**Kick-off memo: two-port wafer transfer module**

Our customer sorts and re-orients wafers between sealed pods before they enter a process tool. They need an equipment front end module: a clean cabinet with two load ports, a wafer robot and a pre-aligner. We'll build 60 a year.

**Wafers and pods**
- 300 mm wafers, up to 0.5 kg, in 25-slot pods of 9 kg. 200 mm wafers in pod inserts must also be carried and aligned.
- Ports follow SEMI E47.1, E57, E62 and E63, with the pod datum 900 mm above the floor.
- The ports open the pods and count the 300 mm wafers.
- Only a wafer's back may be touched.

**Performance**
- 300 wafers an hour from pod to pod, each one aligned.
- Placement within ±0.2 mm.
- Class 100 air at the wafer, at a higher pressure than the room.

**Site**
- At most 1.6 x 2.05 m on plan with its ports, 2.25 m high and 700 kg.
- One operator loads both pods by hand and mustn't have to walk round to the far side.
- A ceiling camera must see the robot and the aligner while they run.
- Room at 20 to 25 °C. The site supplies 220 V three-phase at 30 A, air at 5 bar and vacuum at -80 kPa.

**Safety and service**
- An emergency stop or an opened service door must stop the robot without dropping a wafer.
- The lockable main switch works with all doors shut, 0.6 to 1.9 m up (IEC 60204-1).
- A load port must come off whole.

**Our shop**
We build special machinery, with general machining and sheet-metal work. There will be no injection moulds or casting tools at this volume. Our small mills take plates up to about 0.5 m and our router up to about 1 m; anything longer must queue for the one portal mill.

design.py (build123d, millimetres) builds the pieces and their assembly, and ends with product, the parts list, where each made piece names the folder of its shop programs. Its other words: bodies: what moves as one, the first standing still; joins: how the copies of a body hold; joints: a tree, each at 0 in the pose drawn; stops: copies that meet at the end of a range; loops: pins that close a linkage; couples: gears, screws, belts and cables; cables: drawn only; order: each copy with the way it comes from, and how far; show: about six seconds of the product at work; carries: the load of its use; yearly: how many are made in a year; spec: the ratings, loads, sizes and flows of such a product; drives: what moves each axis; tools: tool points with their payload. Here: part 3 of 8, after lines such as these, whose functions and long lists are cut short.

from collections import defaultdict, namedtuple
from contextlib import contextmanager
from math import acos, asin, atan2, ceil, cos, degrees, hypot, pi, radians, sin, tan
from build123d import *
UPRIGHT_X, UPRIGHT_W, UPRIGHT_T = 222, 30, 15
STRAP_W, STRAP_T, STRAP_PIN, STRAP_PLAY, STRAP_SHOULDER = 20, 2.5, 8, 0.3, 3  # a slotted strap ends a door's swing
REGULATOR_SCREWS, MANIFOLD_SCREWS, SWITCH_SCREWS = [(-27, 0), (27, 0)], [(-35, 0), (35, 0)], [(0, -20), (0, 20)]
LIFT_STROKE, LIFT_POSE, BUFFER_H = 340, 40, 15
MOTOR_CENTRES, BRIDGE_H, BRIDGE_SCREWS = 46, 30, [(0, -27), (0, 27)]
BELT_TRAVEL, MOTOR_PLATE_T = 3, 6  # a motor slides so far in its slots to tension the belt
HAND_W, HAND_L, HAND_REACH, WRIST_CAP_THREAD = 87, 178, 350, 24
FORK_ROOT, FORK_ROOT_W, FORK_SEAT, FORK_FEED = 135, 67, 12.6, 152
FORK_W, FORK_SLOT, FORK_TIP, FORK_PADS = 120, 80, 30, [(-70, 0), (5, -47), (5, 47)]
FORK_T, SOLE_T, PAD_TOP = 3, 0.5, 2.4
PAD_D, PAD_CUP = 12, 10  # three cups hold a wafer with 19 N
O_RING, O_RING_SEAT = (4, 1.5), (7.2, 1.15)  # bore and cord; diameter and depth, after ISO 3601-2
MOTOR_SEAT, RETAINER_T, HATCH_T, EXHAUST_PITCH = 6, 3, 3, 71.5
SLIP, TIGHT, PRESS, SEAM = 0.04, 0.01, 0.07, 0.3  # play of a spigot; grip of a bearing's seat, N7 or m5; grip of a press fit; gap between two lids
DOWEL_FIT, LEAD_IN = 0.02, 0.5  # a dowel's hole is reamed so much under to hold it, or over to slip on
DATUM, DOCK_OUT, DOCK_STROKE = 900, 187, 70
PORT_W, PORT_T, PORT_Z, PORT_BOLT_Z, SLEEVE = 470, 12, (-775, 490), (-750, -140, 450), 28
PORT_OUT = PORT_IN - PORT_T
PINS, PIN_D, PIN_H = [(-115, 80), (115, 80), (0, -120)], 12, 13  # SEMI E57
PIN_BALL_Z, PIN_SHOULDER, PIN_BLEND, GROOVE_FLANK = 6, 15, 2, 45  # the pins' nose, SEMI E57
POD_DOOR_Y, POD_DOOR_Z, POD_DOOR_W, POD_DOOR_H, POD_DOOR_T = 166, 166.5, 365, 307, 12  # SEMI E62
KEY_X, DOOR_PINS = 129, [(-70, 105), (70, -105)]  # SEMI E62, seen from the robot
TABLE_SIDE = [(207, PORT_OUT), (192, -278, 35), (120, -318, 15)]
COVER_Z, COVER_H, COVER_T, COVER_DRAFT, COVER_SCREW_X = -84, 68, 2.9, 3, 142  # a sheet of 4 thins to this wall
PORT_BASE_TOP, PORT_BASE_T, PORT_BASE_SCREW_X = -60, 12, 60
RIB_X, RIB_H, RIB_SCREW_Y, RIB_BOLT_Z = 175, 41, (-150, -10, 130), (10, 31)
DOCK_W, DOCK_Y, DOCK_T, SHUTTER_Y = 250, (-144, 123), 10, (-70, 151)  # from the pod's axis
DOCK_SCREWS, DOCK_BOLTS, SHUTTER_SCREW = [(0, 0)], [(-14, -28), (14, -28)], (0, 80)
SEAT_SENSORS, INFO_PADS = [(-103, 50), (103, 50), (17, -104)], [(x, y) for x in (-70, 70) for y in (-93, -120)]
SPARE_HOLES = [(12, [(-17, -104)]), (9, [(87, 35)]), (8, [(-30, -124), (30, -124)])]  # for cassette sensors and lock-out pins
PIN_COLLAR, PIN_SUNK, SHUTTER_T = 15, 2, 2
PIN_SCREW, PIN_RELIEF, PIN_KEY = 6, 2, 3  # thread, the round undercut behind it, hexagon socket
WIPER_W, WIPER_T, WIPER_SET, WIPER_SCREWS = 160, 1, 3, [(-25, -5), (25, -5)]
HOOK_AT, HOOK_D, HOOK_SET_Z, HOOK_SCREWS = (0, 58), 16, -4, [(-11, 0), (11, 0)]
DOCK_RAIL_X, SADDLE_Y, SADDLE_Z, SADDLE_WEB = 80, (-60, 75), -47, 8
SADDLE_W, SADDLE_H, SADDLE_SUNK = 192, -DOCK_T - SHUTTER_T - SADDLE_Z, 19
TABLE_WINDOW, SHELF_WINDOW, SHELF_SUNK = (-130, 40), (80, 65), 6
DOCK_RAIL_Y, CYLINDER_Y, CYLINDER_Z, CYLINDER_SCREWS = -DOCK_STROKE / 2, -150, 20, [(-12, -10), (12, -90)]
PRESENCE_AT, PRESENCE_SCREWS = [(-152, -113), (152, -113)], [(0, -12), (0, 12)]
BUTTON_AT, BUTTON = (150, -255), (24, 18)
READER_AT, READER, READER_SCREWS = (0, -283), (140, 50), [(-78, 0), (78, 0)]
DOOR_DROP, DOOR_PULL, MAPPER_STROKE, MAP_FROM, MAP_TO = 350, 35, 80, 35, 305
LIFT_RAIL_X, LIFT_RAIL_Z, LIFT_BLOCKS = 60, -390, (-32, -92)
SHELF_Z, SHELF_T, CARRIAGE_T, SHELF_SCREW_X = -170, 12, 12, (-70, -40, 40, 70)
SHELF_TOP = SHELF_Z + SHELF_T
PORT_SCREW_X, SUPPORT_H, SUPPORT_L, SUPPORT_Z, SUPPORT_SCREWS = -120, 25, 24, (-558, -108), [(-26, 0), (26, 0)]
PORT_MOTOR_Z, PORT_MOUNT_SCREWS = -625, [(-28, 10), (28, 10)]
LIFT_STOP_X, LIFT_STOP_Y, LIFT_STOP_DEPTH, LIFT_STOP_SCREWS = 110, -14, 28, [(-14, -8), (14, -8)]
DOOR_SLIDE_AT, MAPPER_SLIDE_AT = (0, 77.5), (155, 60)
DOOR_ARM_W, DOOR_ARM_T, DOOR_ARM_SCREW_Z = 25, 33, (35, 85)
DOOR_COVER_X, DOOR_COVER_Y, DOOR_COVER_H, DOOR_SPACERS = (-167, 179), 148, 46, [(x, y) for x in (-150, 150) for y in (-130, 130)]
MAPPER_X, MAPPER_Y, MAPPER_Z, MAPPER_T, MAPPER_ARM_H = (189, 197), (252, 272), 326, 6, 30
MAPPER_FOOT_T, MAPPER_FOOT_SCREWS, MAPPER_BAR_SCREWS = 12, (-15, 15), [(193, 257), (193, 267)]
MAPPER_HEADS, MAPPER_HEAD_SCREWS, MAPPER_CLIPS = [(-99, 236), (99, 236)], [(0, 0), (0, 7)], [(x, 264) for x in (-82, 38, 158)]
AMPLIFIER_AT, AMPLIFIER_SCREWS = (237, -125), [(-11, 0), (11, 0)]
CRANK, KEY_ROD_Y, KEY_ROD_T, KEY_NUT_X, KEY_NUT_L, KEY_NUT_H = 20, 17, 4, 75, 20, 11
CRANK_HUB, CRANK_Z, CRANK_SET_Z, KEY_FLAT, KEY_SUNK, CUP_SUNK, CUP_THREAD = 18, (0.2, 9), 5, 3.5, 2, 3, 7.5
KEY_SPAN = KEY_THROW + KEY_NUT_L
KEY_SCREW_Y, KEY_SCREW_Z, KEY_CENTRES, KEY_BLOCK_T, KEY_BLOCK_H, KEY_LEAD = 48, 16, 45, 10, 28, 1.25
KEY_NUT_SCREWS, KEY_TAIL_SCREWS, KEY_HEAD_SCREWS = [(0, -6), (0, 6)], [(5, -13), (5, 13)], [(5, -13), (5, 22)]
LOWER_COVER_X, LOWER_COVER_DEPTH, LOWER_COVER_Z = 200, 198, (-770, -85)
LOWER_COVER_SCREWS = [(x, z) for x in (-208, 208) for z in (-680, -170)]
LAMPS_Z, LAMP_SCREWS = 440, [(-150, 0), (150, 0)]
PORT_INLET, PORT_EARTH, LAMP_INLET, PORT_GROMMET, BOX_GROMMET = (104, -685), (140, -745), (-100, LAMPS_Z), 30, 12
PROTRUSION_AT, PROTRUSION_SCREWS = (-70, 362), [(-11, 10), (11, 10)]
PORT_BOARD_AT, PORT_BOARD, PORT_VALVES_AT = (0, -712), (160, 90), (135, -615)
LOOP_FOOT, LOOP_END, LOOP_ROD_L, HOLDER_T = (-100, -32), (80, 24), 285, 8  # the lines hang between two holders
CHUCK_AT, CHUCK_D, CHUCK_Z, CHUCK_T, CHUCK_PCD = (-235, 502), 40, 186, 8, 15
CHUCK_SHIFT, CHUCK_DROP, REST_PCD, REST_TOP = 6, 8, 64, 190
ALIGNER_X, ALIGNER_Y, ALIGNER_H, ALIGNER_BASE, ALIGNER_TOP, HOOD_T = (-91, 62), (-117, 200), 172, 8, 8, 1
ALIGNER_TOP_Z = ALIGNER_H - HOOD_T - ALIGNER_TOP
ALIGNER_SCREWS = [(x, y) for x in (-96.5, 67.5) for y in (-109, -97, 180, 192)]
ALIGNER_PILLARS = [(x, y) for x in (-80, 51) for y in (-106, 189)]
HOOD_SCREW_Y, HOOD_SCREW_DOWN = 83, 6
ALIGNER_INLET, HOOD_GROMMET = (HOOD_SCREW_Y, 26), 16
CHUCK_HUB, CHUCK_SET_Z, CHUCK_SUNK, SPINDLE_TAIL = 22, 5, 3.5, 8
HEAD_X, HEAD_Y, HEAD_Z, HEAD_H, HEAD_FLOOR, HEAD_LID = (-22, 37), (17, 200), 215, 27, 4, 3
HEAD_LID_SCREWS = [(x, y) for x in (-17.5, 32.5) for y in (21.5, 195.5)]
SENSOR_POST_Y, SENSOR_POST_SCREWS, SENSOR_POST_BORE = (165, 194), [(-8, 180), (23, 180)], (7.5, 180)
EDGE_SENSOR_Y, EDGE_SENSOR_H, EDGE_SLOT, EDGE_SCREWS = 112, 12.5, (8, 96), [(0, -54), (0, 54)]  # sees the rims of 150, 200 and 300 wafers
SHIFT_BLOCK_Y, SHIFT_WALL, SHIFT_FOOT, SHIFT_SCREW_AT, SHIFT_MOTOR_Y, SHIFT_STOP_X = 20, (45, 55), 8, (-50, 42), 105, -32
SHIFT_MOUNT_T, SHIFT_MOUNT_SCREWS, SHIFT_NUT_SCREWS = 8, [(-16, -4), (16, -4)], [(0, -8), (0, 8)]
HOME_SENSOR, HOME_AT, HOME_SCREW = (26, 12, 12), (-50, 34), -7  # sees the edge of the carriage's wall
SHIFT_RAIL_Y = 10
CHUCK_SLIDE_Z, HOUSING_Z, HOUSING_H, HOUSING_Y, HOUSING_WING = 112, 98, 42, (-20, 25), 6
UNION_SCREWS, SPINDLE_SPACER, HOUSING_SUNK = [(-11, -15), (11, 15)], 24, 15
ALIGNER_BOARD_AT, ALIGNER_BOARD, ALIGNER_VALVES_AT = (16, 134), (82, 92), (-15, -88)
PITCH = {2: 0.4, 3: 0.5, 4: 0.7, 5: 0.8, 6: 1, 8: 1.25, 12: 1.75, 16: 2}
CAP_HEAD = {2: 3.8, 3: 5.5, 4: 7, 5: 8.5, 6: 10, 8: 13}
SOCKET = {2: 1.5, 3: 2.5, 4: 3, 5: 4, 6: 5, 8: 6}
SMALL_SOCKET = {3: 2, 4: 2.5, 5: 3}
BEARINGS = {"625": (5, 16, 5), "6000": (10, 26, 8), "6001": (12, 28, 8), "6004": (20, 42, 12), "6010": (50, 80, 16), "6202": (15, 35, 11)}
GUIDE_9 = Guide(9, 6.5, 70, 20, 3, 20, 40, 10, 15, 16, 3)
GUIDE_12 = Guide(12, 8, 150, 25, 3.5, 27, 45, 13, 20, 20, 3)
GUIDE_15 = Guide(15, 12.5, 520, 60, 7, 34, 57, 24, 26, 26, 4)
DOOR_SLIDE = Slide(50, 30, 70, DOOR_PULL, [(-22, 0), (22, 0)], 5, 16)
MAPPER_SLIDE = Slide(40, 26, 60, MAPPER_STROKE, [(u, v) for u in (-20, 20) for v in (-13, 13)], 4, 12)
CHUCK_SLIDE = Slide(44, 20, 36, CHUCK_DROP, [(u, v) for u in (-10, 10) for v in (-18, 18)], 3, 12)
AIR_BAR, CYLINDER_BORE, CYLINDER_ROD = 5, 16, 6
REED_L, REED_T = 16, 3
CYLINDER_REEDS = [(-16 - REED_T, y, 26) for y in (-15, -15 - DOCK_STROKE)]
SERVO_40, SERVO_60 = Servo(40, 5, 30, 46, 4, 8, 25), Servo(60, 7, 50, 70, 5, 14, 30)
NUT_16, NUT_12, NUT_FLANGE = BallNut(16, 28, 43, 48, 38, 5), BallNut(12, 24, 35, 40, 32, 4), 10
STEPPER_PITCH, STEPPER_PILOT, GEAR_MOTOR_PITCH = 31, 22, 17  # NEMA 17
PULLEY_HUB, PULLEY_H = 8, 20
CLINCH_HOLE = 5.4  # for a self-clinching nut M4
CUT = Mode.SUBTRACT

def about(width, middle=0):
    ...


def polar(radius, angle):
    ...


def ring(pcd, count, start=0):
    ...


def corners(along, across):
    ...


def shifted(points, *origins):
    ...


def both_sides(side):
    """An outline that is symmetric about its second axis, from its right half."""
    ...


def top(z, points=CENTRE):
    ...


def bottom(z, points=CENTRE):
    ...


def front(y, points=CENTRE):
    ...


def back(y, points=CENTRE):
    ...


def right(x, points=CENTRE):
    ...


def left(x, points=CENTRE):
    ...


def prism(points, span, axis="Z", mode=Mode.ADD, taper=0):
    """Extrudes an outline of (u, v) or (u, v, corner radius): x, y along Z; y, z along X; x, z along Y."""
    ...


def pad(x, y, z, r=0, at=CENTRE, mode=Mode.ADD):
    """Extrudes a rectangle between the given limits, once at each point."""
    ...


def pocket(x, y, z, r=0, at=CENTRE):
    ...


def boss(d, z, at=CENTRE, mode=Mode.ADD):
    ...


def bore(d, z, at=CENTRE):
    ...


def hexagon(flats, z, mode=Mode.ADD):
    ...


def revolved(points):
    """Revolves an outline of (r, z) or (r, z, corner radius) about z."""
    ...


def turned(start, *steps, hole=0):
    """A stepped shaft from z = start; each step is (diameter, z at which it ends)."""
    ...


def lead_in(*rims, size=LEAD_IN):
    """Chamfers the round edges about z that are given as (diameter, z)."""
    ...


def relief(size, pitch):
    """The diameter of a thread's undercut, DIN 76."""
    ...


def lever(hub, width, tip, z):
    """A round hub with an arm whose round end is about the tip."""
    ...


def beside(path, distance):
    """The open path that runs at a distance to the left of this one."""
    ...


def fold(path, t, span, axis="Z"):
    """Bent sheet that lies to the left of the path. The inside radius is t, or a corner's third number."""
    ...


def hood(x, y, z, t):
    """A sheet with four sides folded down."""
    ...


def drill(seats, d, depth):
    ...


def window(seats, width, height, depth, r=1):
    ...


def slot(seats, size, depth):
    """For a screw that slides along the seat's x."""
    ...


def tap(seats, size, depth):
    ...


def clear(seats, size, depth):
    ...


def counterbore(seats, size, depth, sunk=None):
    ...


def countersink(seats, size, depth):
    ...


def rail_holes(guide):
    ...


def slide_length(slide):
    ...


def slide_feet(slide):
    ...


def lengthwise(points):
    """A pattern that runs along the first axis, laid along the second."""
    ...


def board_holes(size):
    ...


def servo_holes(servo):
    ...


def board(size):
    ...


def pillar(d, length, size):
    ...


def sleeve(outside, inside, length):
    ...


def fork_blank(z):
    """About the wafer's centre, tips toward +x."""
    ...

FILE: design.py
def make_fork():
    """Recessed back to the hand, so that no 300 wafer's rim meets a step, and deeper under 200 wafers. Grooves in its underside lead the vacuum to three pads."""
    feed, groove = FORK_FEED - HAND_REACH, (SOLE_T, SOLE_T + 0.6)
    (fork_x, _), _, (tip_x, tip_y) = FORK_PADS
    with BuildPart() as fork:
        fork_blank((SOLE_T, FORK_T))
        pocket((HAND_L - HAND_REACH + 2, FORK_TIP + 1), about(FORK_W + 2), (2.2, FORK_T))
        bore(201, (1.9, FORK_T))
        boss(PAD_D, (1.9, PAD_TOP), FORK_PADS)
        bore(PAD_CUP, (PAD_TOP - 0.3, PAD_TOP), FORK_PADS)
        bore(2, (SOLE_T, FORK_T), FORK_PADS + [(feed, 0)])
        pocket((feed - 2, fork_x + 2), about(4), groove, 1.5)
        pocket(about(4, fork_x), about(2 * tip_y + 4), groove, 1.5)
        pocket((fork_x - 2, tip_x + 2), about(4), groove, 1.5, [(0, -tip_y), (0, tip_y)])
    return fork.part


def make_fork_sole():
    """Glazed on; closes the grooves."""
    with BuildPart() as sole:
        fork_blank((0, SOLE_T))
    return sole.part


# ================================================================ load port
def lift_stops():
    """The buffers' seats on the port plate's outer face: the lower one looks up, the upper one down."""
    return [Pos(LIFT_STOP_X, 0, SHELF_Z - DOOR_DROP - BUFFER_H), Pos(LIFT_STOP_X, 0, SHELF_TOP + BUFFER_H) * Rot(0, 180, 0)]


def table_bolts():
    ribs = [(x, PORT_BASE_TOP + z) for x in about(2 * RIB_X) for z in RIB_BOLT_Z]
    return ribs + [(x, PORT_BASE_TOP - PORT_BASE_T / 2) for x in about(2 * PORT_BASE_SCREW_X)]


def make_port_plate():
    """Its outer face is y = 0. The pod's rim enters the recess round the door (SEMI E62)."""
    recess = POD_DOOR_Y - PORT_OUT + 0.5
    arm_z = SHELF_TOP + DOOR_SLIDE.height + DOOR_ARM_T / 2
    supports = shifted(SUPPORT_SCREWS, *[(PORT_SCREW_X, z) for z in SUPPORT_Z])
    with BuildPart() as plate:
        pad(about(PORT_W), (0, PORT_T), PORT_Z)
        window(front(0, [(0, POD_DOOR_Z)]), 404, 352, recess, 12)
        window(front(0, [(0, POD_DOOR_Z)]), POD_DOOR_W + 4, POD_DOOR_H + 4, PORT_T, 12)
        window(front(0, [(5, arm_z - DOOR_DROP / 2)]), DOOR_ARM_W + 15, DOOR_DROP + DOOR_ARM_T + 10, PORT_T, 6)
        window(front(0, [(MAPPER_X[0] - 1.5, AMPLIFIER_AT[1] - DOOR_DROP / 2)]), 23, DOOR_DROP + MAPPER_ARM_H + 12, PORT_T, 6)
        clear(front(0, [(x, z) for x in about(2 * UPRIGHT_X) for z in PORT_BOLT_Z]), 8, PORT_T)
        drill(front(0, [PORT_INLET]), PORT_GROMMET, PORT_T)
        drill(front(0, [LAMP_INLET]), 8, PORT_T)
        counterbore(back(PORT_T, table_bolts()), 6, PORT_T)
        tap(front(0, supports), 6, PORT_T)
        tap(front(0, [PORT_EARTH]), 5, PORT_T)
        tap(front(0, [(x, LIFT_RAIL_Z + z) for x in about(2 * LIFT_RAIL_X) for z in rail_holes(GUIDE_15)]), 4, PORT_T)
        tap(front(0, LOWER_COVER_SCREWS + shifted(PORT_MOUNT_SCREWS, (PORT_SCREW_X, PORT_MOTOR_Z)) + shifted(MANIFOLD_SCREWS, PORT_VALVES_AT)), 4, PORT_T)
        tap([stop * seat for stop in lift_stops() for seat in front(0, LIFT_STOP_SCREWS)], 4, PORT_T)
        tap(front(0, shifted(board_holes(PORT_BOARD), PORT_BOARD_AT) + shifted(LAMP_SCREWS, (0, LAMPS_Z)) + shifted(PROTRUSION_SCREWS, PROTRUSION_AT)), 3, PORT_T)
    return plate.part


def table_outline(inset, beyond=0):
    """The table's plan, drawn in by inset; beyond runs it on past the port plate."""
    (x0, y0), (x1, y1, _) = TABLE_SIDE[:2]
    path = both_sides([(x0 + beyond * (x0 - x1) / (y0 - y1), y0 + beyond)] + TABLE_SIDE[1:])[::-1]
    return [(x, y, p[2] - inset) if len(p) == 3 else (x, p[1]) for (x, y), p in zip(beside(path, inset), path)]


def cover_screws():
    """On the two cut corners, square to the cover's skirt."""
    (x0, y0, _), (x1, y1, _) = TABLE_SIDE[1:]
    rise = PORT_BASE_TOP - PORT_BASE_T / 2 - COVER_Z
    y = y1 + (y0 - y1) * (COVER_SCREW_X - x1) / (x0 - x1)
    angle = degrees(atan2(y0 - y1, x0 - x1))
    return [Pos(side * COVER_SCREW_X, y, COVER_Z) * Rot(0, 0, side * angle) * Rot(90 - COVER_DRAFT, 0, 0) * Pos(0, rise) for side in (-1, 1)]


def table_form(inset):
    with BuildPart() as form:
        prism(table_outline(inset, beyond=20), (0, COVER_H - inset), taper=COVER_DRAFT)
        fillet(form.edges().group_by(Axis.Z)[-1].sort_by(Axis.Y)[:-1], 10 - inset)
    return form.part


def table_shell():
    with BuildPart() as shell:
        add(table_form(0))
        add(table_form(COVER_T), mode=CUT)
        split(bisect_by=Plane.XZ.offset(0.5 - PORT_OUT))
    return shell.part


def make_table_cover():
    with BuildPart() as cover:
        add(table_shell())
        pocket(about(SADDLE_W + 8), (SADDLE_Y[0] - DOCK_STROKE - 4, SADDLE_Y[1] + 4), (0, COVER_H), 5)
        window(top(COVER_H, PRESENCE_AT), 21, 11, COVER_T, 5)
        window(top(COVER_H, [BUTTON_AT]), *BUTTON, COVER_T, 1.5)
        window(top(COVER_H, [READER_AT]), READER[0] + 2, READER[1] + 2, 2 * COVER_T, 3)
        clear([Pos(0, 0, -COVER_Z) * seat for seat in cover_screws()], 4, 2 * COVER_T)
    return cover.part


def make_table_base():
    """Its top is z = 0."""
    inset = COVER_T + (PORT_BASE_TOP - COVER_Z) * tan(radians(COVER_DRAFT))
    with BuildPart() as base:
        prism(table_outline(inset), (-PORT_BASE_T, 0))
        window(top(0, [TABLE_WINDOW]), 60, 40, PORT_BASE_T, 10)  # for the dock's lines
        tap(back(PORT_OUT, [(x, -PORT_BASE_T / 2) for x in about(2 * PORT_BASE_SCREW_X)]), 6, 18)
        counterbore(bottom(-PORT_BASE_T, [(x, y) for x in about(2 * RIB_X) for y in RIB_SCREW_Y]), 5, PORT_BASE_T)
        tap(top(0, [(x, DOCK_RAIL_Y + y) for x in about(2 * DOCK_RAIL_X) for y in rail_holes(GUIDE_12)] + shifted(PRESENCE_SCREWS, *PRESENCE_AT)), 3, PORT_BASE_T)
        tap(top(0, shifted(CYLINDER_SCREWS, (0, CYLINDER_Y)) + shifted(READER_SCREWS, READER_AT)), 4, PORT_BASE_T)
        tap([Pos(0, 0, -PORT_BASE_TOP) * seat for seat in cover_screws()], 4, 14)
        clear(top(0, [LOOP_FOOT]), 4, PORT_BASE_T)
    return base.part


def make_table_rib():
    with BuildPart() as rib:
        pad(about(12), (RIB_SCREW_Y[0] - 20, PORT_OUT), (0, RIB_H))
        tap(back(PORT_OUT, [(0, z) for z in RIB_BOLT_Z]), 6, 18)
        tap(bottom(0, [(0, y) for y in RIB_SCREW_Y]), 5, 12)
    return rib.part


def make_loop_rod():
    """Hangs from the table and holds the standing end of the lines' loop"""
    return pillar(10, LOOP_ROD_L, 4)


def saddle_screws():
    return shifted(corners(GUIDE_12.across, GUIDE_12.along), (-DOCK_RAIL_X, 0), (DOCK_RAIL_X, 0))


def make_dock_saddle():
    """Rides on the two guide blocks; the hook's actuator hangs in the recess in its underside."""
    with BuildPart() as saddle:
        pad(about(SADDLE_W), SADDLE_Y, (0, SADDLE_H), 4)
        pocket(about(120), (SADDLE_Y[0] + 18, SADDLE_Y[1] + 10), (0, SADDLE_H - SADDLE_WEB), 9)
        counterbore(top(SADDLE_H, saddle_screws()), 3, SADDLE_H, SADDLE_SUNK)
        counterbore(top(SADDLE_H, shifted(HOOK_SCREWS, HOOK_AT)), 3, SADDLE_WEB)
        bore(8, (0, SADDLE_H), [HOOK_AT])
        tap(top(SADDLE_H, DOCK_BOLTS), 6, SADDLE_WEB)
        tap(top(SADDLE_H, DOCK_SCREWS), 4, SADDLE_WEB)
        tap(front(SADDLE_Y[0], [(0, PORT_BASE_TOP + CYLINDER_Z - SADDLE_Z)]), 5, 14)
    return saddle.part


def hook_window(z):
    x, y = HOOK_AT
    prism([(x - 15, y - 24, 6), (x + 17, y - 24, 6), (x + 17, y - 6, 3), (x + 27, y - 6, 4), (x + 27, y + 14, 8), (x - 15, y + 14, 6)], z, mode=CUT)


def make_dock_shutter():
    """Hides the cover's opening while the dock is out."""
    with BuildPart() as shutter:
        pad(about(DOCK_W), SHUTTER_Y, (0, SHUTTER_T), 4)
        hook_window((0, SHUTTER_T))
        clear(top(SHUTTER_T, DOCK_BOLTS), 6, SHUTTER_T)
        clear(top(SHUTTER_T, DOCK_SCREWS), 4, SHUTTER_T)
        bore(CLINCH_HOLE, (0, SHUTTER_T), [SHUTTER_SCREW])
        bore(10, (0, SHUTTER_T), SEAT_SENSORS[:2])
    return shutter.part


def make_dock_plate():
    """About the pod's axis; its top is the horizontal datum (SEMI E57)."""
    with BuildPart() as plate:
        pad(about(DOCK_W), DOCK_Y, (-DOCK_T, 0), 3)
        pocket(about(WIPER_W + 6), (DOCK_Y[0] - 10, DOCK_Y[0] + WIPER_SET), (-DOCK_T, 0), 3)
        hook_window((-DOCK_T, 0))
        tap(top(0, PINS), PIN_SCREW, DOCK_T)
        tap(top(0, SEAT_SENSORS), 8, DOCK_T)
        tap(top(0, INFO_PADS), 5, DOCK_T)
        counterbore(top(0, DOCK_BOLTS), 6, DOCK_T)
        countersink(top(0, DOCK_SCREWS + [SHUTTER_SCREW]), 4, DOCK_T)
        for d, places in SPARE_HOLES:
            bore(d, (-DOCK_T, 0), places)
        drill(top(0, PINS), PIN_COLLAR, PIN_SUNK)
        tap(front(DOCK_Y[0] + WIPER_SET, WIPER_SCREWS), 3, 9)
    return plate.part


def make_dock_wiper():
    """Keeps fingers from under the dock plate."""
    with BuildPart() as wiper:
        pad(about(WIPER_W), (-14, 0), (0, WIPER_T), 1)
        clear(top(WIPER_T, WIPER_SCREWS), 3, WIPER_T)
    return wiper.part


def pin_nose(stock=0):
    """Half its section. The shoulder meets the pod's groove where a ball of the pin's diameter would."""
    r = PIN_D / 2 + stock
    with BuildSketch(Plane.XZ) as nose:
        with Locations(*shifted([polar(PIN_D / 2 - PIN_SHOULDER, GROOVE_FLANK)], (0, PIN_BALL_Z))):
            Circle(PIN_SHOULDER + stock)
        Rectangle(r, PIN_H + stock, align=Align.MIN, mode=Mode.INTERSECT)
        fillet(nose.vertices().sort_by_distance((r, PIN_BALL_Z, 0))[0], PIN_BLEND + stock)
    return nose.sketch


def make_kinematic_pin(stock=0):
    """SEMI E57. Its collar centres it in the dock plate; a key tightens it from below. Stock is what the nose has before grinding."""
    with BuildPart() as pin:
        turned(-DOCK_T, (PIN_SCREW, -PIN_SUNK), (PIN_COLLAR - SLIP, 0))
        with BuildSketch(Plane.XZ) as undercut:
            SlotCenterPoint((PIN_COLLAR, -PIN_SUNK - PIN_RELIEF / 2), (PIN_SCREW / 2, -PIN_SUNK - PIN_RELIEF / 2), PIN_RELIEF)
        revolve(undercut.sketch, Axis.Z, mode=CUT)
        revolve(pin_nose(stock), Axis.Z)
        lead_in((PIN_SCREW, -DOCK_T), (PIN_COLLAR, -PIN_SUNK))
        drill(bottom(-DOCK_T), PIN_KEY, PIN_KEY)
        hexagon(PIN_KEY, (-DOCK_T, PIN_KEY - 1 - DOCK_T), CUT)
    return pin.part


def make_pod_hook():
    """Swings over the ledge of the pod's front retaining feature."""
    with BuildPart() as hook:
        boss(HOOK_D, (-9, 8))
        lever(HOOK_D, 8, (21, 0), (8, 11))
        bore(5, (-9, 5))
        tap(left(-HOOK_D / 2, [(0, HOOK_SET_Z)]), 3, HOOK_D / 2)
    return hook.part


def make_port_carriage():
    """The guide blocks lie on y = 0, the shelf on z = 0."""
    with BuildPart() as carriage:
        pad(about(2 * LIFT_RAIL_X + 40), (-CARRIAGE_T, 0), (-120, 0))
        counterbore(front(-CARRIAGE_T, carriage_screws()), 4, CARRIAGE_T)
        tap(top(0, [(x, -CARRIAGE_T / 2) for x in SHELF_SCREW_X]), 5, 11.5)
    return carriage.part


def carriage_screws():
    return shifted(corners(GUIDE_15.across, GUIDE_15.along), *[(x, z) for x in about(2 * LIFT_RAIL_X) for z in LIFT_BLOCKS])


def shelf_screws():
    return [(x, PORT_OUT - GUIDE_15.height - CARRIAGE_T / 2) for x in SHELF_SCREW_X]


def make_port_shelf():
    """Carries the ball nut and the slides of door and mapper."""
    edge, nut = PORT_OUT - 2.5, (PORT_SCREW_X, PORT_OUT - SUPPORT_H)
    with BuildPart() as shelf:
        prism([(-145, edge), (-145, 100, 10), (-35, 10, 10), (120, -22, 10), (177, -22, 5), (177, edge)], (0, SHELF_T))
        pocket(about(2 * LIFT_RAIL_X + 30), (PORT_OUT - GUIDE_15.rail_h - 3, edge + 10), (0, SHELF_T), 6.5)
        window(top(SHELF_T, [SHELF_WINDOW]), 70, 70, SHELF_T, 10)
        bore(NUT_12.body + 0.5, (0, SHELF_T), [nut])
        tap(top(SHELF_T, shifted(ring(NUT_12.pcd, 4, 45), nut)), 4, SHELF_T)
        counterbore(top(SHELF_T, shelf_screws()), 5, SHELF_T)
        tap(bottom(0, [LOOP_END]), 4, SHELF_T)
        for slide, at in ((DOOR_SLIDE, DOOR_SLIDE_AT), (MAPPER_SLIDE, MAPPER_SLIDE_AT)):
            counterbore(bottom(0, shifted(lengthwise(slide_feet(slide)), at)), 4, SHELF_T, SHELF_SUNK)
    return shelf.part


def make_port_motor_mount():
    """About the ball screw's axis; the motor's flange lies on z = 0."""
    with BuildPart() as mount:
        pad(about(66), (-22, SUPPORT_H), (0, MOTOR_SEAT))
        pad(about(10), (0, SUPPORT_H), (0, 18), at=[(x, 0) for x, _ in PORT_MOUNT_SCREWS])
        bore(SERVO_40.pilot, (0, MOTOR_SEAT))
        tap(bottom(0, servo_holes(SERVO_40)), 4, MOTOR_SEAT)
        clear(front(0, PORT_MOUNT_SCREWS), 4, SUPPORT_H)
    return mount.part


def make_stop_block():
    with BuildPart() as block:
        pad(about(40), (-LIFT_STOP_DEPTH, 0), (-16, 0))
        tap(top(0, [(0, LIFT_STOP_Y)]), 6, 16)
        clear(back(0, LIFT_STOP_SCREWS), 4, LIFT_STOP_DEPTH)
    return block.part


def make_door_arm():
    """From the middle of its slide's table through the port plate and up to the door's back."""
    y = POD_DOOR_Y + POD_DOOR_T - DOOR_SLIDE_AT[1] + DOOR_PULL / 2
    screws = [(0, z - SHELF_TOP - DOOR_SLIDE.height) for z in DOOR_ARM_SCREW_Z]
    height, tail = screws[-1][1] + 15, -32
    with BuildPart() as arm:
        prism([(tail, 0), (y + DOOR_ARM_T, 0, 20), (y + DOOR_ARM_T, height), (y, height), (y, DOOR_ARM_T, 6.5), (tail, DOOR_ARM_T)], about(DOOR_ARM_W), "X")
        clear(top(DOOR_ARM_T, lengthwise(DOOR_SLIDE.holes)) + back(y + DOOR_ARM_T, screws), 5, DOOR_ARM_T)
    return arm.part


def key_blocks():
    """Tail and head block of the key screw on the door's back, each with x pointing away from the nut."""
    return [Pos(KEY_NUT_X - KEY_SPAN / 2, KEY_SCREW_Y) * Rot(0, 0, 180), Pos(KEY_NUT_X + KEY_SPAN / 2, KEY_SCREW_Y)]


def make_port_door():
    """SEMI E62. Its back, toward the robot, is z = 0, and y is up."""
    keys = [(-KEY_X, 0), (KEY_X, 0)]
    with BuildPart() as door:
        pad(about(POD_DOOR_W), about(POD_DOOR_H), (-POD_DOOR_T, 0), 10)
        bore(10, (-POD_DOOR_T, 0), keys)
        drill(bottom(-POD_DOOR_T, keys), 16, KEY_SUNK)
        drill(bottom(-POD_DOOR_T, DOOR_PINS), 34, CUP_SUNK)
        tap(top(0, DOOR_PINS), 6, POD_DOOR_T)
        tap(top(0, [(0, z - POD_DOOR_Z) for z in DOOR_ARM_SCREW_Z]), 5, 9.5)
        tap(top(0, DOOR_SPACERS), 4, 9)
        tap(top(0, [(x, KEY_ROD_Y) for x in rail_holes(GUIDE_9)] + [(KEY_NUT_X, KEY_SCREW_Y)]), 3, 9)
        tap([block * seat for block, screws in zip(key_blocks(), (KEY_TAIL_SCREWS, KEY_HEAD_SCREWS)) for seat in top(0, screws)], 3, 9)
    return door.part


def make_latch_key():
    """SEMI E62: stem 5, head 13 x 4. The door's face is z = 0."""
    tail, head = -POD_DOOR_T - CRANK_Z[1], (5, 9)
    with BuildPart() as key:
        turned(tail, (8 - SLIP, -KEY_SUNK), (14, 0), (5, head[0]))
        lead_in((8, tail))
        pad(about(4), about(13), head, 1.5)
        pocket((KEY_FLAT, 5), (-4, 4), (tail, -POD_DOOR_T - 1))
    return key.part


def make_key_crank():
    """Its pin stands 45 degrees off the upright key; the set screw bears on the key's flat."""
    pin = polar(CRANK, 135)
    with BuildPart() as crank:
        lever(CRANK_HUB, 10, pin, CRANK_Z)
        bore(8, CRANK_Z)
        bore(5 - DOWEL_FIT, CRANK_Z, [pin])
        tap(left(-CRANK_HUB / 2 - 1, [(0, CRANK_SET_Z)]), 3, CRANK_HUB / 2)
    return crank.part


def make_key_rod():
    """Its slots take the two crank pins."""
    with BuildPart() as rod:
        pad(about(2 * KEY_X + 18), about(24), (0, KEY_ROD_T), 3)
        with BuildSketch():
            with Locations((-KEY_X, 0), (KEY_X, 0)):
                SlotOverall(14, 5.1, rotation=90)
        extrude(amount=KEY_ROD_T, mode=CUT)
        clear(bottom(0, corners(GUIDE_9.along, GUIDE_9.across)), 3, KEY_ROD_T)
        tap(bottom(0, shifted(KEY_NUT_SCREWS, (KEY_NUT_X, 0))), 3, KEY_ROD_T)
    return rod.part


def key_nut_thread():
    return right(KEY_NUT_L / 2, [(KEY_SCREW_Y - KEY_ROD_Y, KEY_SCREW_Z - GUIDE_9.height - KEY_ROD_T)])


def make_key_nut():
    """Its tongue lies on the rod at z = 0."""
    with BuildPart() as nut:
        prism([(-11, 0), (16, 0, 3.5), (16, -7), (42, -7), (42, KEY_NUT_H), (-11, KEY_NUT_H)], about(KEY_NUT_L), "X")
        tap(key_nut_thread(), 8, KEY_NUT_L)
        clear(top(KEY_NUT_H, KEY_NUT_SCREWS), 3, KEY_NUT_H)
    return nut.part


def make_key_screw():
    """M8 between two journals; the pulley's set screw bears on the flat."""
    journal, _, width = BEARINGS["625"]
    end = KEY_SPAN + KEY_BLOCK_T + PULLEY_H
    with BuildPart() as screw:
        turned(-width, (journal, 0), (8, KEY_SPAN), (journal, end))
        lead_in((journal, -width), (journal, end), (8, 0), (8, KEY_SPAN))
        pocket((-3, -2), (-3, 3), about(7, end - PULLEY_H + PULLEY_HUB / 2))
    return screw.part


def key_block(reach, screws):
    _, outside, width = BEARINGS["625"]
    pad((0, KEY_BLOCK_T), (-17, reach), (0, KEY_BLOCK_H))
    drill(left(0, [(0, KEY_SCREW_Z)]), outside - TIGHT, width)
    drill(left(0, [(0, KEY_SCREW_Z)]), 12, KEY_BLOCK_T)
    clear(top(KEY_BLOCK_H, screws), 3, KEY_BLOCK_H)


def make_key_tail_block():
    with BuildPart() as block:
        key_block(17, KEY_TAIL_SCREWS)
    return block.part


def gear_motor_screws():
    return right(KEY_BLOCK_T, [(y, KEY_SCREW_Z) for y in about(GEAR_MOTOR_PITCH, KEY_CENTRES)])


def make_key_head_block():
    """Also carries the gear motor; its two bores set the centres of the short belt."""
    with BuildPart() as block:
        key_block(KEY_CENTRES + 16, KEY_HEAD_SCREWS)
        drill(left(0, [(KEY_CENTRES, KEY_SCREW_Z)]), 7, KEY_BLOCK_T)
        counterbore(gear_motor_screws(), 3, KEY_BLOCK_T)
    return block.part


def make_registration_pin():
    """SEMI E62: 9 across, 11 proud of the door's face at z = 0. It clamps the suction cup, and feeds it from a tube 4 x 2.5 on its tail."""
    tail = -POD_DOOR_T - 7
    with BuildPart() as pin:
        turned(tail, (3.2, -POD_DOOR_T), (6, CUP_THREAD - POD_DOOR_T), (4.6, -CUP_SUNK), (6, 1 - CUP_SUNK), (9, 11))
        lead_in((9, 11), size=1.5)
        lead_in((6, -POD_DOOR_T))
        bore(2, (tail, 0.5))
        drill(right(4.5, [(0, -0.5)]), 1.5, 9)
    return pin.part


def make_door_cover():
    with BuildPart() as cover:
        hood(DOOR_COVER_X, about(2 * DOOR_COVER_Y), (0, DOOR_COVER_H), HOOD_T)
        pocket((-DOOR_ARM_W / 2 - 16, DOOR_ARM_W / 2 + 1), about(4, -DOOR_COVER_Y), (0, DOOR_ARM_T + 1))  # for the arm and its lines
        clear(top(DOOR_COVER_H, DOOR_SPACERS), 4, HOOD_T)
    return cover.part


def make_mapper_foot():
    """About the middle of its slide's table."""
    edge = MAPPER_X[0] - MAPPER_SLIDE_AT[0]
    with BuildPart() as foot:
        pad((-MAPPER_SLIDE.width / 2, edge), about(MAPPER_SLIDE.table - 4), (0, MAPPER_FOOT_T))
        counterbore(top(MAPPER_FOOT_T, lengthwise(MAPPER_SLIDE.holes)), 4, MAPPER_FOOT_T)
        tap(right(edge, [(y, MAPPER_FOOT_T / 2) for y in MAPPER_FOOT_SCREWS]), 4, 11)
    return foot.part

def mapper_foot_screws():
    y, z = MAPPER_SLIDE_AT[1] + MAPPER_STROKE / 2, SHELF_TOP + MAPPER_SLIDE.height + MAPPER_FOOT_T / 2
    return [(y + dy, z) for dy in MAPPER_FOOT_SCREWS]


def make_mapper_arm():
    """Passes through the port plate and rises beside the door. Its inner face is x = 0."""
    t, (z0, z1), (y0, y1) = MAPPER_X[1] - MAPPER_X[0], about(MAPPER_ARM_H, AMPLIFIER_AT[1]), MAPPER_Y
    tail = mapper_foot_screws()[0][0] - 12
    with BuildPart() as arm:
        prism([(tail, z0), (y1, z0, 10), (y1, MAPPER_Z), (y0, MAPPER_Z), (y0, z1, 6.5), (tail, z1)], (0, t), "X")
        countersink(right(t, mapper_foot_screws()), 4, t)
        tap(left(0, shifted(AMPLIFIER_SCREWS, AMPLIFIER_AT)), 3, t)
        tap(top(MAPPER_Z, shifted(MAPPER_BAR_SCREWS, (-MAPPER_X[0], 0))), 3, 8)
    return arm.part


def make_mapper_bar():
    """Two fingers carry a light beam across the wafers' rims. Its back edge is y = 0."""
    outer, inner, finger, bar, end = 113, 95, -52, -15, 203
    lug, origin = MAPPER_Y[0] - MAPPER_Y[1], (0, -MAPPER_Y[1])
    left_finger = [(-outer, 0, 3), (-outer, finger, 4), (-inner, finger, 4), (-inner, bar, 12)]
    right_finger = [(inner, bar, 12), (inner, finger, 4), (outer, finger, 4), (outer, bar, 8)]
    with BuildPart() as frame:
        prism(left_finger + right_finger + [(MAPPER_X[0] - 2, bar, 3), (MAPPER_X[0] - 2, lug), (end, lug), (end, 0, 3)], (0, MAPPER_T))
        clear(top(MAPPER_T, shifted(MAPPER_BAR_SCREWS, origin)), 3, MAPPER_T)
        tap(top(MAPPER_T, shifted(MAPPER_CLIPS, origin)), 3, MAPPER_T)
        tap(top(MAPPER_T, shifted(shifted(MAPPER_HEAD_SCREWS, *MAPPER_HEADS), origin)), 2, MAPPER_T)
    return frame.part


def make_lower_cover():
    """Guards the port's drives. Its lips lie on y = 0."""
    t, x, lip, (z0, z1) = HOOD_T, LOWER_COVER_X, 14, LOWER_COVER_Z
    with BuildPart() as cover:
        fold(both_sides([(-x - lip, -t), (-x, -t), (-x, -LOWER_COVER_DEPTH)]), t, (z0 + 2 * t, z1))
        fold([(-LOWER_COVER_DEPTH, z0 + 10), (-LOWER_COVER_DEPTH, z0), (-t, z0)], t, about(2 * x - 4 * t), "X")
        window(front(-LOWER_COVER_DEPTH, [(u, z0 + 50 + 14 * k) for u in (-70, 70) for k in range(5)]), 110, 6, t, 2.5)
        clear(back(0, LOWER_COVER_SCREWS), 4, t)
    return cover.part


def make_port_board():
    return board(PORT_BOARD)


# ================================================================ pre-aligner
def shift_stops():
    reach = CHUCK_SHIFT + 2.5
    return [(SHIFT_STOP_X, SHIFT_WALL[0] - reach), (SHIFT_STOP_X, SHIFT_WALL[1] + reach)]


def shift_mount_screws():
    return shifted(SHIFT_MOUNT_SCREWS, (SHIFT_SCREW_AT[0], SHIFT_MOTOR_Y))


def make_aligner_base():
    ear, ear_l, (x0, x1), (y0, y1) = 11, 28, ALIGNER_X, ALIGNER_Y
    side = [(ear, y0, 3), (ear, y0 + ear_l, 3), (0, y0 + ear_l, 4), (0, y1 - ear_l, 4), (ear, y1 - ear_l, 3), (ear, y1, 3)]
    with BuildPart() as base:
        prism([(x1 + x, y, r) for x, y, r in side] + [(x0 - x, y, r) for x, y, r in reversed(side)], (0, ALIGNER_BASE))
        clear(bottom(0, ALIGNER_SCREWS), 4, ALIGNER_BASE)
        countersink(bottom(0, ALIGNER_PILLARS + shift_mount_screws()), 4, ALIGNER_BASE)
        tap(bottom(0, [(0, SHIFT_RAIL_Y + y) for y in rail_holes(GUIDE_12)] + shifted(board_holes(ALIGNER_BOARD), ALIGNER_BOARD_AT)), 3, ALIGNER_BASE)
        tap(bottom(0, shifted(MANIFOLD_SCREWS, ALIGNER_VALVES_AT)), 4, ALIGNER_BASE)
        tap(bottom(0, shifted([(0, HOME_SCREW)], HOME_AT)), 3, ALIGNER_BASE)
        bore(5 - DOWEL_FIT, (0, ALIGNER_BASE), shift_stops())
    return base.part


def make_aligner_pillar():
    return pillar(12, ALIGNER_TOP_Z - ALIGNER_BASE, 4)


def aligner_openings(z, depth):
    window(top(z), CHUCK_HUB + 2, CHUCK_HUB + 2 + 2 * CHUCK_SHIFT, depth, CHUCK_HUB / 2)
    window(top(z, [(0, EDGE_SENSOR_Y)]), *EDGE_SLOT, depth, 3)


def make_aligner_top():
    x, y = [(a + HOOD_T, b - HOOD_T) for a, b in (ALIGNER_X, ALIGNER_Y)]
    side = [(HOOD_SCREW_Y, ALIGNER_TOP + HOOD_T - HOOD_SCREW_DOWN)]
    with BuildPart() as plate:
        pad(x, y, (0, ALIGNER_TOP), 3)
        chamfer(plate.edges().group_by(Axis.Z)[-1], 1)
        aligner_openings(ALIGNER_TOP, ALIGNER_TOP)
        bore(12, (0, ALIGNER_TOP), [SENSOR_POST_BORE])
        countersink(top(ALIGNER_TOP, ALIGNER_PILLARS), 4, ALIGNER_TOP)
        clear(bottom(0, SENSOR_POST_SCREWS), 4, ALIGNER_TOP)
        tap(bottom(0, ring(REST_PCD, 3, 60)), 4, ALIGNER_TOP)
        tap(bottom(0, shifted(EDGE_SCREWS, (0, EDGE_SENSOR_Y))), 3, ALIGNER_TOP)
        tap(left(x[0], side) + right(x[1], side), 3, 9)
    return plate.part


def hood_screws():
    at = [(HOOD_SCREW_Y, ALIGNER_H - HOOD_SCREW_DOWN)]
    return left(ALIGNER_X[0], at) + right(ALIGNER_X[1], at)


def make_aligner_hood():
    with BuildPart() as cover:
        hood(ALIGNER_X, ALIGNER_Y, (ALIGNER_BASE + 0.5, ALIGNER_H), HOOD_T)
        aligner_openings(ALIGNER_H, HOOD_T)
        pocket((HEAD_X[0] - 0.5, HEAD_X[1] + 0.5), (SENSOR_POST_Y[0] - 0.5, SENSOR_POST_Y[1] + 0.5), (ALIGNER_H - HOOD_T, ALIGNER_H), 3)
        clear(top(ALIGNER_H, ring(REST_PCD, 3, 60)), 4, HOOD_T)
        clear(hood_screws(), 3, HOOD_T)
        drill(left(ALIGNER_X[0], [ALIGNER_INLET]), HOOD_GROMMET, HOOD_T)
        pocket(about(4, ALIGNER_X[0]), about(7, ALIGNER_INLET[0]), (0, ALIGNER_INLET[1]))  # so that it lifts off the lines
    return cover.part


def make_rest_pin():
    with BuildPart() as pin:
        turned(-7, (4, -1.5), (relief(4, PITCH[4]), 0), (9, 4), (5, REST_TOP - ALIGNER_H))
        fillet(pin.edges().sort_by(Axis.Z)[-1], 1.5)
        lead_in((4, -7))
    return pin.part


def make_sensor_post():
    height = HEAD_Z - ALIGNER_H + HOOD_T
    with BuildPart() as post:
        pad(HEAD_X, SENSOR_POST_Y, (0, height), 3)
        bore(12, (0, height), [SENSOR_POST_BORE])
        drill(top(height, [SENSOR_POST_BORE]), BOX_GROMMET + 5, 2.5)
        tap(top(height, SENSOR_POST_SCREWS) + bottom(0, SENSOR_POST_SCREWS), 4, 11)
    return post.part


def make_sensor_head():
    """Holds the light over the wafer's rim."""
    wall = 4
    with BuildPart() as head:
        pad(HEAD_X, HEAD_Y, (0, HEAD_H), 3)
        pocket((HEAD_X[0] + wall, HEAD_X[1] - wall), (HEAD_Y[0] + wall, HEAD_Y[1] - wall), (HEAD_FLOOR, HEAD_H), 12)
        window(bottom(0, [(0, EDGE_SENSOR_Y)]), *EDGE_SLOT, HEAD_FLOOR, 3)
        bore(BOX_GROMMET, (0, HEAD_FLOOR), [SENSOR_POST_BORE])
        clear(bottom(0, SENSOR_POST_SCREWS), 4, HEAD_FLOOR)
        tap(bottom(0, shifted(EDGE_SCREWS, (0, EDGE_SENSOR_Y))), 3, HEAD_FLOOR)
        tap(top(HEAD_H, HEAD_LID_SCREWS), 3, 9)
    return head.part


def make_sensor_lid():
    with BuildPart() as lid:
        pad(HEAD_X, HEAD_Y, (0, HEAD_LID), 3)
        countersink(top(HEAD_LID, HEAD_LID_SCREWS), 3, HEAD_LID)
    return lid.part


def make_shift_carriage():
    """An angle on the guide block at z = 0: its wall carries the lead nut and the lift slide."""
    z = ALIGNER_BASE + GUIDE_12.height
    nut, t = (SHIFT_SCREW_AT[0], SHIFT_SCREW_AT[1] - z), SHIFT_WALL[1] - SHIFT_WALL[0]
    half, height = CHUCK_SLIDE.width / 2, CHUCK_SLIDE_Z + slide_length(CHUCK_SLIDE) / 2 - z
    with BuildPart() as carriage:
        pad((-half, half), (0, SHIFT_WALL[1]), (0, SHIFT_FOOT))
        prism([(nut[0] - 14, 0), (half, 0), (half, height), (-half, height), (-half, nut[1] + 15, 9), (nut[0] - 14, nut[1] + 15)], SHIFT_WALL, "Y")
        clear(bottom(0, shifted(corners(GUIDE_12.across, GUIDE_12.along), (0, SHIFT_BLOCK_Y))), 3, SHIFT_FOOT)
        clear(front(SHIFT_WALL[0], shifted(lengthwise(slide_feet(CHUCK_SLIDE)), (0, CHUCK_SLIDE_Z - z))), 4, t)
        drill(front(SHIFT_WALL[0], [nut]), 10.5, t)
        tap(front(SHIFT_WALL[0], shifted(SHIFT_NUT_SCREWS, nut)), 3, t)
    return carriage.part


def make_shift_motor_mount():
    """The motor's face lies on y = 0."""
    axis = (0, SHIFT_SCREW_AT[1] - ALIGNER_BASE)
    with BuildPart() as mount:
        pad(about(44), (-SHIFT_MOUNT_T, 0), (0, axis[1] + 22))
        drill(back(0, [axis]), STEPPER_PILOT, SHIFT_MOUNT_T)
        clear(back(0, shifted(corners(STEPPER_PITCH, STEPPER_PITCH), axis)), 3, SHIFT_MOUNT_T)
        tap(bottom(0, SHIFT_MOUNT_SCREWS), 4, 11)
    return mount.part


def housing_screws():
    return front(HOUSING_Y[0], shifted(lengthwise(CHUCK_SLIDE.holes), (0, CHUCK_SLIDE_Z + CHUCK_DROP / 2 - HOUSING_Z)))


def spin_motor_screws():
    return top(HOUSING_H, shifted(corners(STEPPER_PITCH, STEPPER_PITCH), (-MOTOR_CENTRES, 0)))


def make_spindle_housing():
    """Both bearings go in from below, up to a lip; the spin motor slides in slots in its wing."""
    _, outside, width = BEARINGS["6001"]
    half = CHUCK_SLIDE.width / 2
    with BuildPart() as housing:
        pad((-half, half), HOUSING_Y, (0, HOUSING_H))
        pad((-MOTOR_CENTRES - 22, -half), HOUSING_Y, (HOUSING_H - HOUSING_WING, HOUSING_H))
        bore(23, (0, HOUSING_H))
        drill(bottom(0), outside - TIGHT, 2 * width + SPINDLE_SPACER)
        lead_in((outside, 0))
        drill(top(HOUSING_H, [(-MOTOR_CENTRES, 0)]), STEPPER_PILOT + BELT_TRAVEL, HOUSING_WING)
        slot(spin_motor_screws(), 3, HOUSING_WING)
        counterbore(housing_screws(), 3, HOUSING_Y[1] - HOUSING_Y[0], HOUSING_SUNK)
        tap(bottom(0, UNION_SCREWS), 3, 7)
    return housing.part


def make_chuck_spindle():
    """Hollow for the vacuum; M12 x 1 for the lock nut, M5 for the union. The housing's underside is z = 0."""
    collar, hub, tip = 2 * BEARINGS["6001"][2] + SPINDLE_SPACER, ALIGNER_H - HOUSING_Z, CHUCK_Z - HOUSING_Z
    with BuildPart() as spindle:
        turned(-SPINDLE_TAIL, (12, 0), (relief(12, 1), 1.5), (12, collar), (16, HOUSING_H + 1), (12, hub), (8 - SLIP, tip), hole=4.2)
        lead_in((12, -SPINDLE_TAIL), (12, hub), (8, tip))
        tap(bottom(-SPINDLE_TAIL), 5, 8)
        pocket((-7, -5.5), (-4, 4), (HOUSING_H + 2, HOUSING_H + PULLEY_HUB))
        pocket((-5, -3.5), (-4, 4), about(6, hub + CHUCK_SET_Z))
    return spindle.part


def make_chuck_hub():
    height = CHUCK_Z - ALIGNER_H
    with BuildPart() as hub:
        turned(0, (CHUCK_HUB, height), hole=8)
        lead_in((8, 0), (CHUCK_HUB, 0))
        tap(top(height, ring(CHUCK_PCD, 3, 90)), 3, 7)
        tap(left(-CHUCK_HUB / 2, [(0, CHUCK_SET_Z)]), 3, CHUCK_HUB / 2)
    return hub.part


def make_chuck():
    """A rim and three pads carry the wafer over a shallow vacuum room; a land round each screw keeps the air out."""
    room, holes = (CHUCK_T - 0.5, CHUCK_T), ring(CHUCK_PCD, 3, 90)
    with BuildPart() as chuck:
        turned(0, (CHUCK_D, CHUCK_T), hole=3)
        bore(CHUCK_D - 3, room)
        boss(5, room, ring(24, 3, 30))
        boss(9, room, holes)
        drill(bottom(0), *O_RING_SEAT)
        counterbore(top(CHUCK_T, holes), 3, CHUCK_T, CHUCK_SUNK)
    return chuck.part


def make_aligner_board():
    return board(ALIGNER_BOARD)


# ================================================================ bought parts, to their catalogue sizes
def cap_screw(size, length):
    with BuildPart() as screw:
        turned(-length, (size, 0), (CAP_HEAD[size], size))
        hexagon(SOCKET[size], (0.45 * size, size), CUT)
    return screw.part


def button_screw(size, length):
    r, h = 0.95 * size, 0.55 * size
    with BuildPart() as screw:
        revolved([(0, -length), (size / 2, -length), (size / 2, 0), (r, 0), (0.9 * r, 0.4 * h), (0.42 * r, h), (0, h)])
        hexagon(SMALL_SOCKET[size], (0.3 * h, h), CUT)
    return screw.part


def countersunk_screw(size, length):
    with BuildPart() as screw:
        revolved([(0, -length), (size / 2, -length), (size / 2, -0.62 * size), (1.12 * size, 0), (0, 0)])
        hexagon(SMALL_SOCKET[size], (-0.44 * size, 0), CUT)
    return screw.part


def tapping_screw(size, length):
    with BuildPart() as screw:
        revolved([(0, -length), (0.1 * size, -length), (size / 2, 0.8 * size - length), (size / 2, 0), (0.94 * size, 0), (0.94 * size, 0.83 * size, 1.2), (0, 0.83 * size)])
        for across, along in ((0.8, size), (size, 0.8)):
            pocket(about(across), about(along), (0.35 * size, size))
    return screw.part


def set_screw(size, length):
    with BuildPart() as screw:
        revolved([(0, -length), (0.38 * size, -length), (size / 2, 0.12 * size - length), (size / 2, 0), (0, 0)])
        hexagon(size / 2, (-size / 2, 0), CUT)
    return screw.part


def make_strap_screw():
    """DIN 923; its shoulder stands on z = 0."""
    crown = STRAP_SHOULDER + 3.1
    with BuildPart() as screw:
        turned(-9, (6, 0), (STRAP_PIN, STRAP_SHOULDER), (13, crown))
        pocket(about(13), about(1.6), (crown - 1.5, crown))
    return screw.part


def make_clinch_nut():
    with BuildPart() as nut:
        turned(-0.9, (CLINCH_HOLE, 0), (7.9, 2), hole=4)
    return nut.part


def hex_nut(size, flats, height):
    face, tip, lead = 0.46 * flats, 0.6 * flats, min(0.07 * flats, height / 3)
    with BuildPart() as nut:
        revolved([(size / 2, 0), (face, 0), (tip, lead), (tip, height - lead), (face, height), (size / 2, height)])
        hexagon(flats, (0, height), Mode.INTERSECT)
    return nut.part


def make_lock_nut():
    with BuildPart() as nut:
        revolved([(10, 0), (13, 0), (16, 1.7), (16, 6), (10, 6)])
        pocket(about(4), about(4), (0, 6), at=ring(32, 4))
    return nut.part


def dowel(d, length):
    with BuildPart() as pin:
        boss(d, (0, length))
        chamfer(pin.edges().filter_by(GeomType.CIRCLE), d / 10)
    return pin.part


def bearing_ring(number, inner):
    """Without balls, cage and seals"""
    hole, outside, width = BEARINGS[number]
    race = hole + 0.32 * (outside - hole)
    return sleeve(race, hole, width) if inner else sleeve(outside, race + 0.5, width)


def standoff(flats, length, stud, size):
    with BuildPart() as spacer:
        hexagon(flats, (0, length))
        boss(stud, (-6, 0))
        tap(top(length), size, 2.25 * size)
    return spacer.part


def guide_rail(guide):
    with BuildPart() as rail:
        pad(about(guide.length), about(guide.rail_w), (0, guide.rail_h))
        pocket(about(guide.length), about(2), (guide.rail_h - 3, guide.rail_h - 1), at=[(0, y) for y in about(guide.rail_w)])
        counterbore(top(guide.rail_h, [(x, 0) for x in rail_holes(guide)]), guide.screw, guide.rail_h, guide.rail_h - guide.seat)
    return rail.part


def block_holes(guide):
    return top(guide.height, corners(guide.along, guide.across))


def guide_block(guide):
    """A steel body between two return caps, each with a wiper; one cap has the grease nipple."""
    steel = guide.block_l - 4 * guide.screw
    play, x, y, z = 0.03, about(guide.block_l), guide.rail_w / 2, guide.rail_h
    way = [(y + play, 0), (y + play, z - 3 + play), (y - 0.9, z - 3 + play), (y - 0.9, z - 1 - play), (y + play, z - 1 - play), (y + play, z + play)]
    with BuildPart() as block:
        pad(about(steel), about(guide.block_w), (guide.height / 5, guide.height))
        pad(about(guide.block_l - 2), about(guide.block_w - 0.6), (guide.height / 5, guide.height - 0.3))
        pad(x, about(guide.block_w - 2), (guide.height / 5, guide.height - 1))
        with Locations(*back(guide.block_w / 2 - 0.3, [((steel + guide.block_l - 2) / 4, 0.7 * guide.height)])):
            Cylinder(guide.screw / 2, 2 * guide.screw)
        prism(both_sides(way), x, "X", CUT)
        tap(block_holes(guide), guide.screw, 1.5 * guide.screw)
    return block.part


def slide_way(slide, play):
    z = slide.height - 13
    return both_sides([(3 + play, z), (3 + play, z + 2 - play), (5 + play, z + 2 - play), (5 + play, z + 4 + play)])


def reed_switches(slide):
    """Where their leads leave, on the -y side; one for each end of the stroke."""
    return [(x, -slide.width / 2 - REED_T, slide.height - 16) for x in about(slide.stroke)]


def slide_body(slide, sensed=True):
    room = about(slide.table + slide.stroke)
    with BuildPart() as body:
        pad(about(slide_length(slide)), about(slide.width), (0, slide.height - 2))
        pocket(room, about(slide.width), (slide.height - 13, slide.height))
        prism(slide_way(slide, 0), room, "X")
        tap(bottom(0, slide_feet(slide)), 4, 8)
        if sensed:
            for x, y, z in reed_switches(slide):
                pad(about(REED_L, x), (y, y + REED_T), about(4, z))
    return body.part


def slide_table(slide):
    with BuildPart() as table:
        pad(about(slide.table), about(slide.width), (slide.height - 12.5, slide.height))
        prism(slide_way(slide, 0.03), about(slide.table), "X", CUT)
        tap(top(slide.height, slide.holes), slide.screw, 8)
    return table.part


def make_dock_cylinder():
    """Its rod end is y = 0."""
    with BuildPart() as body:
        pad(about(32), (-100, 0), (0, CYLINDER_Z + 11))
        drill(back(0, [(0, CYLINDER_Z)]), CYLINDER_ROD + 0.1, 10)
        drill(back(-10, [(0, CYLINDER_Z)]), CYLINDER_BORE, DOCK_STROKE + 10)
        clear(bottom(0, CYLINDER_SCREWS), 4, CYLINDER_Z + 11)
        for x, y, z in CYLINDER_REEDS:
            pad((x, x + REED_T), about(REED_L, y), about(4, z))
    return body.part


def make_dock_piston():
    """The rod's shoulder is z = 0."""
    piston = CYLINDER_Y - 10 - SADDLE_Y[0]
    with BuildPart() as rod:
        turned(piston - 10, (CYLINDER_BORE - 0.1, piston), (CYLINDER_ROD, 0), (5, 10))
    return rod.part


def make_hook_actuator():
    with BuildPart() as case:
        boss(29, (-30, 0))
        bore(5.1, (-15, 0))
        tap(top(0, HOOK_SCREWS), 3, 6)
    return case.part


def motor_shaft(d, length, flat=True):
    with BuildPart() as shaft:
        boss(d, (-15, length))
        if flat:
            pocket((-d, 0.5 - d / 2), about(d), (5, length))
    return shaft.part
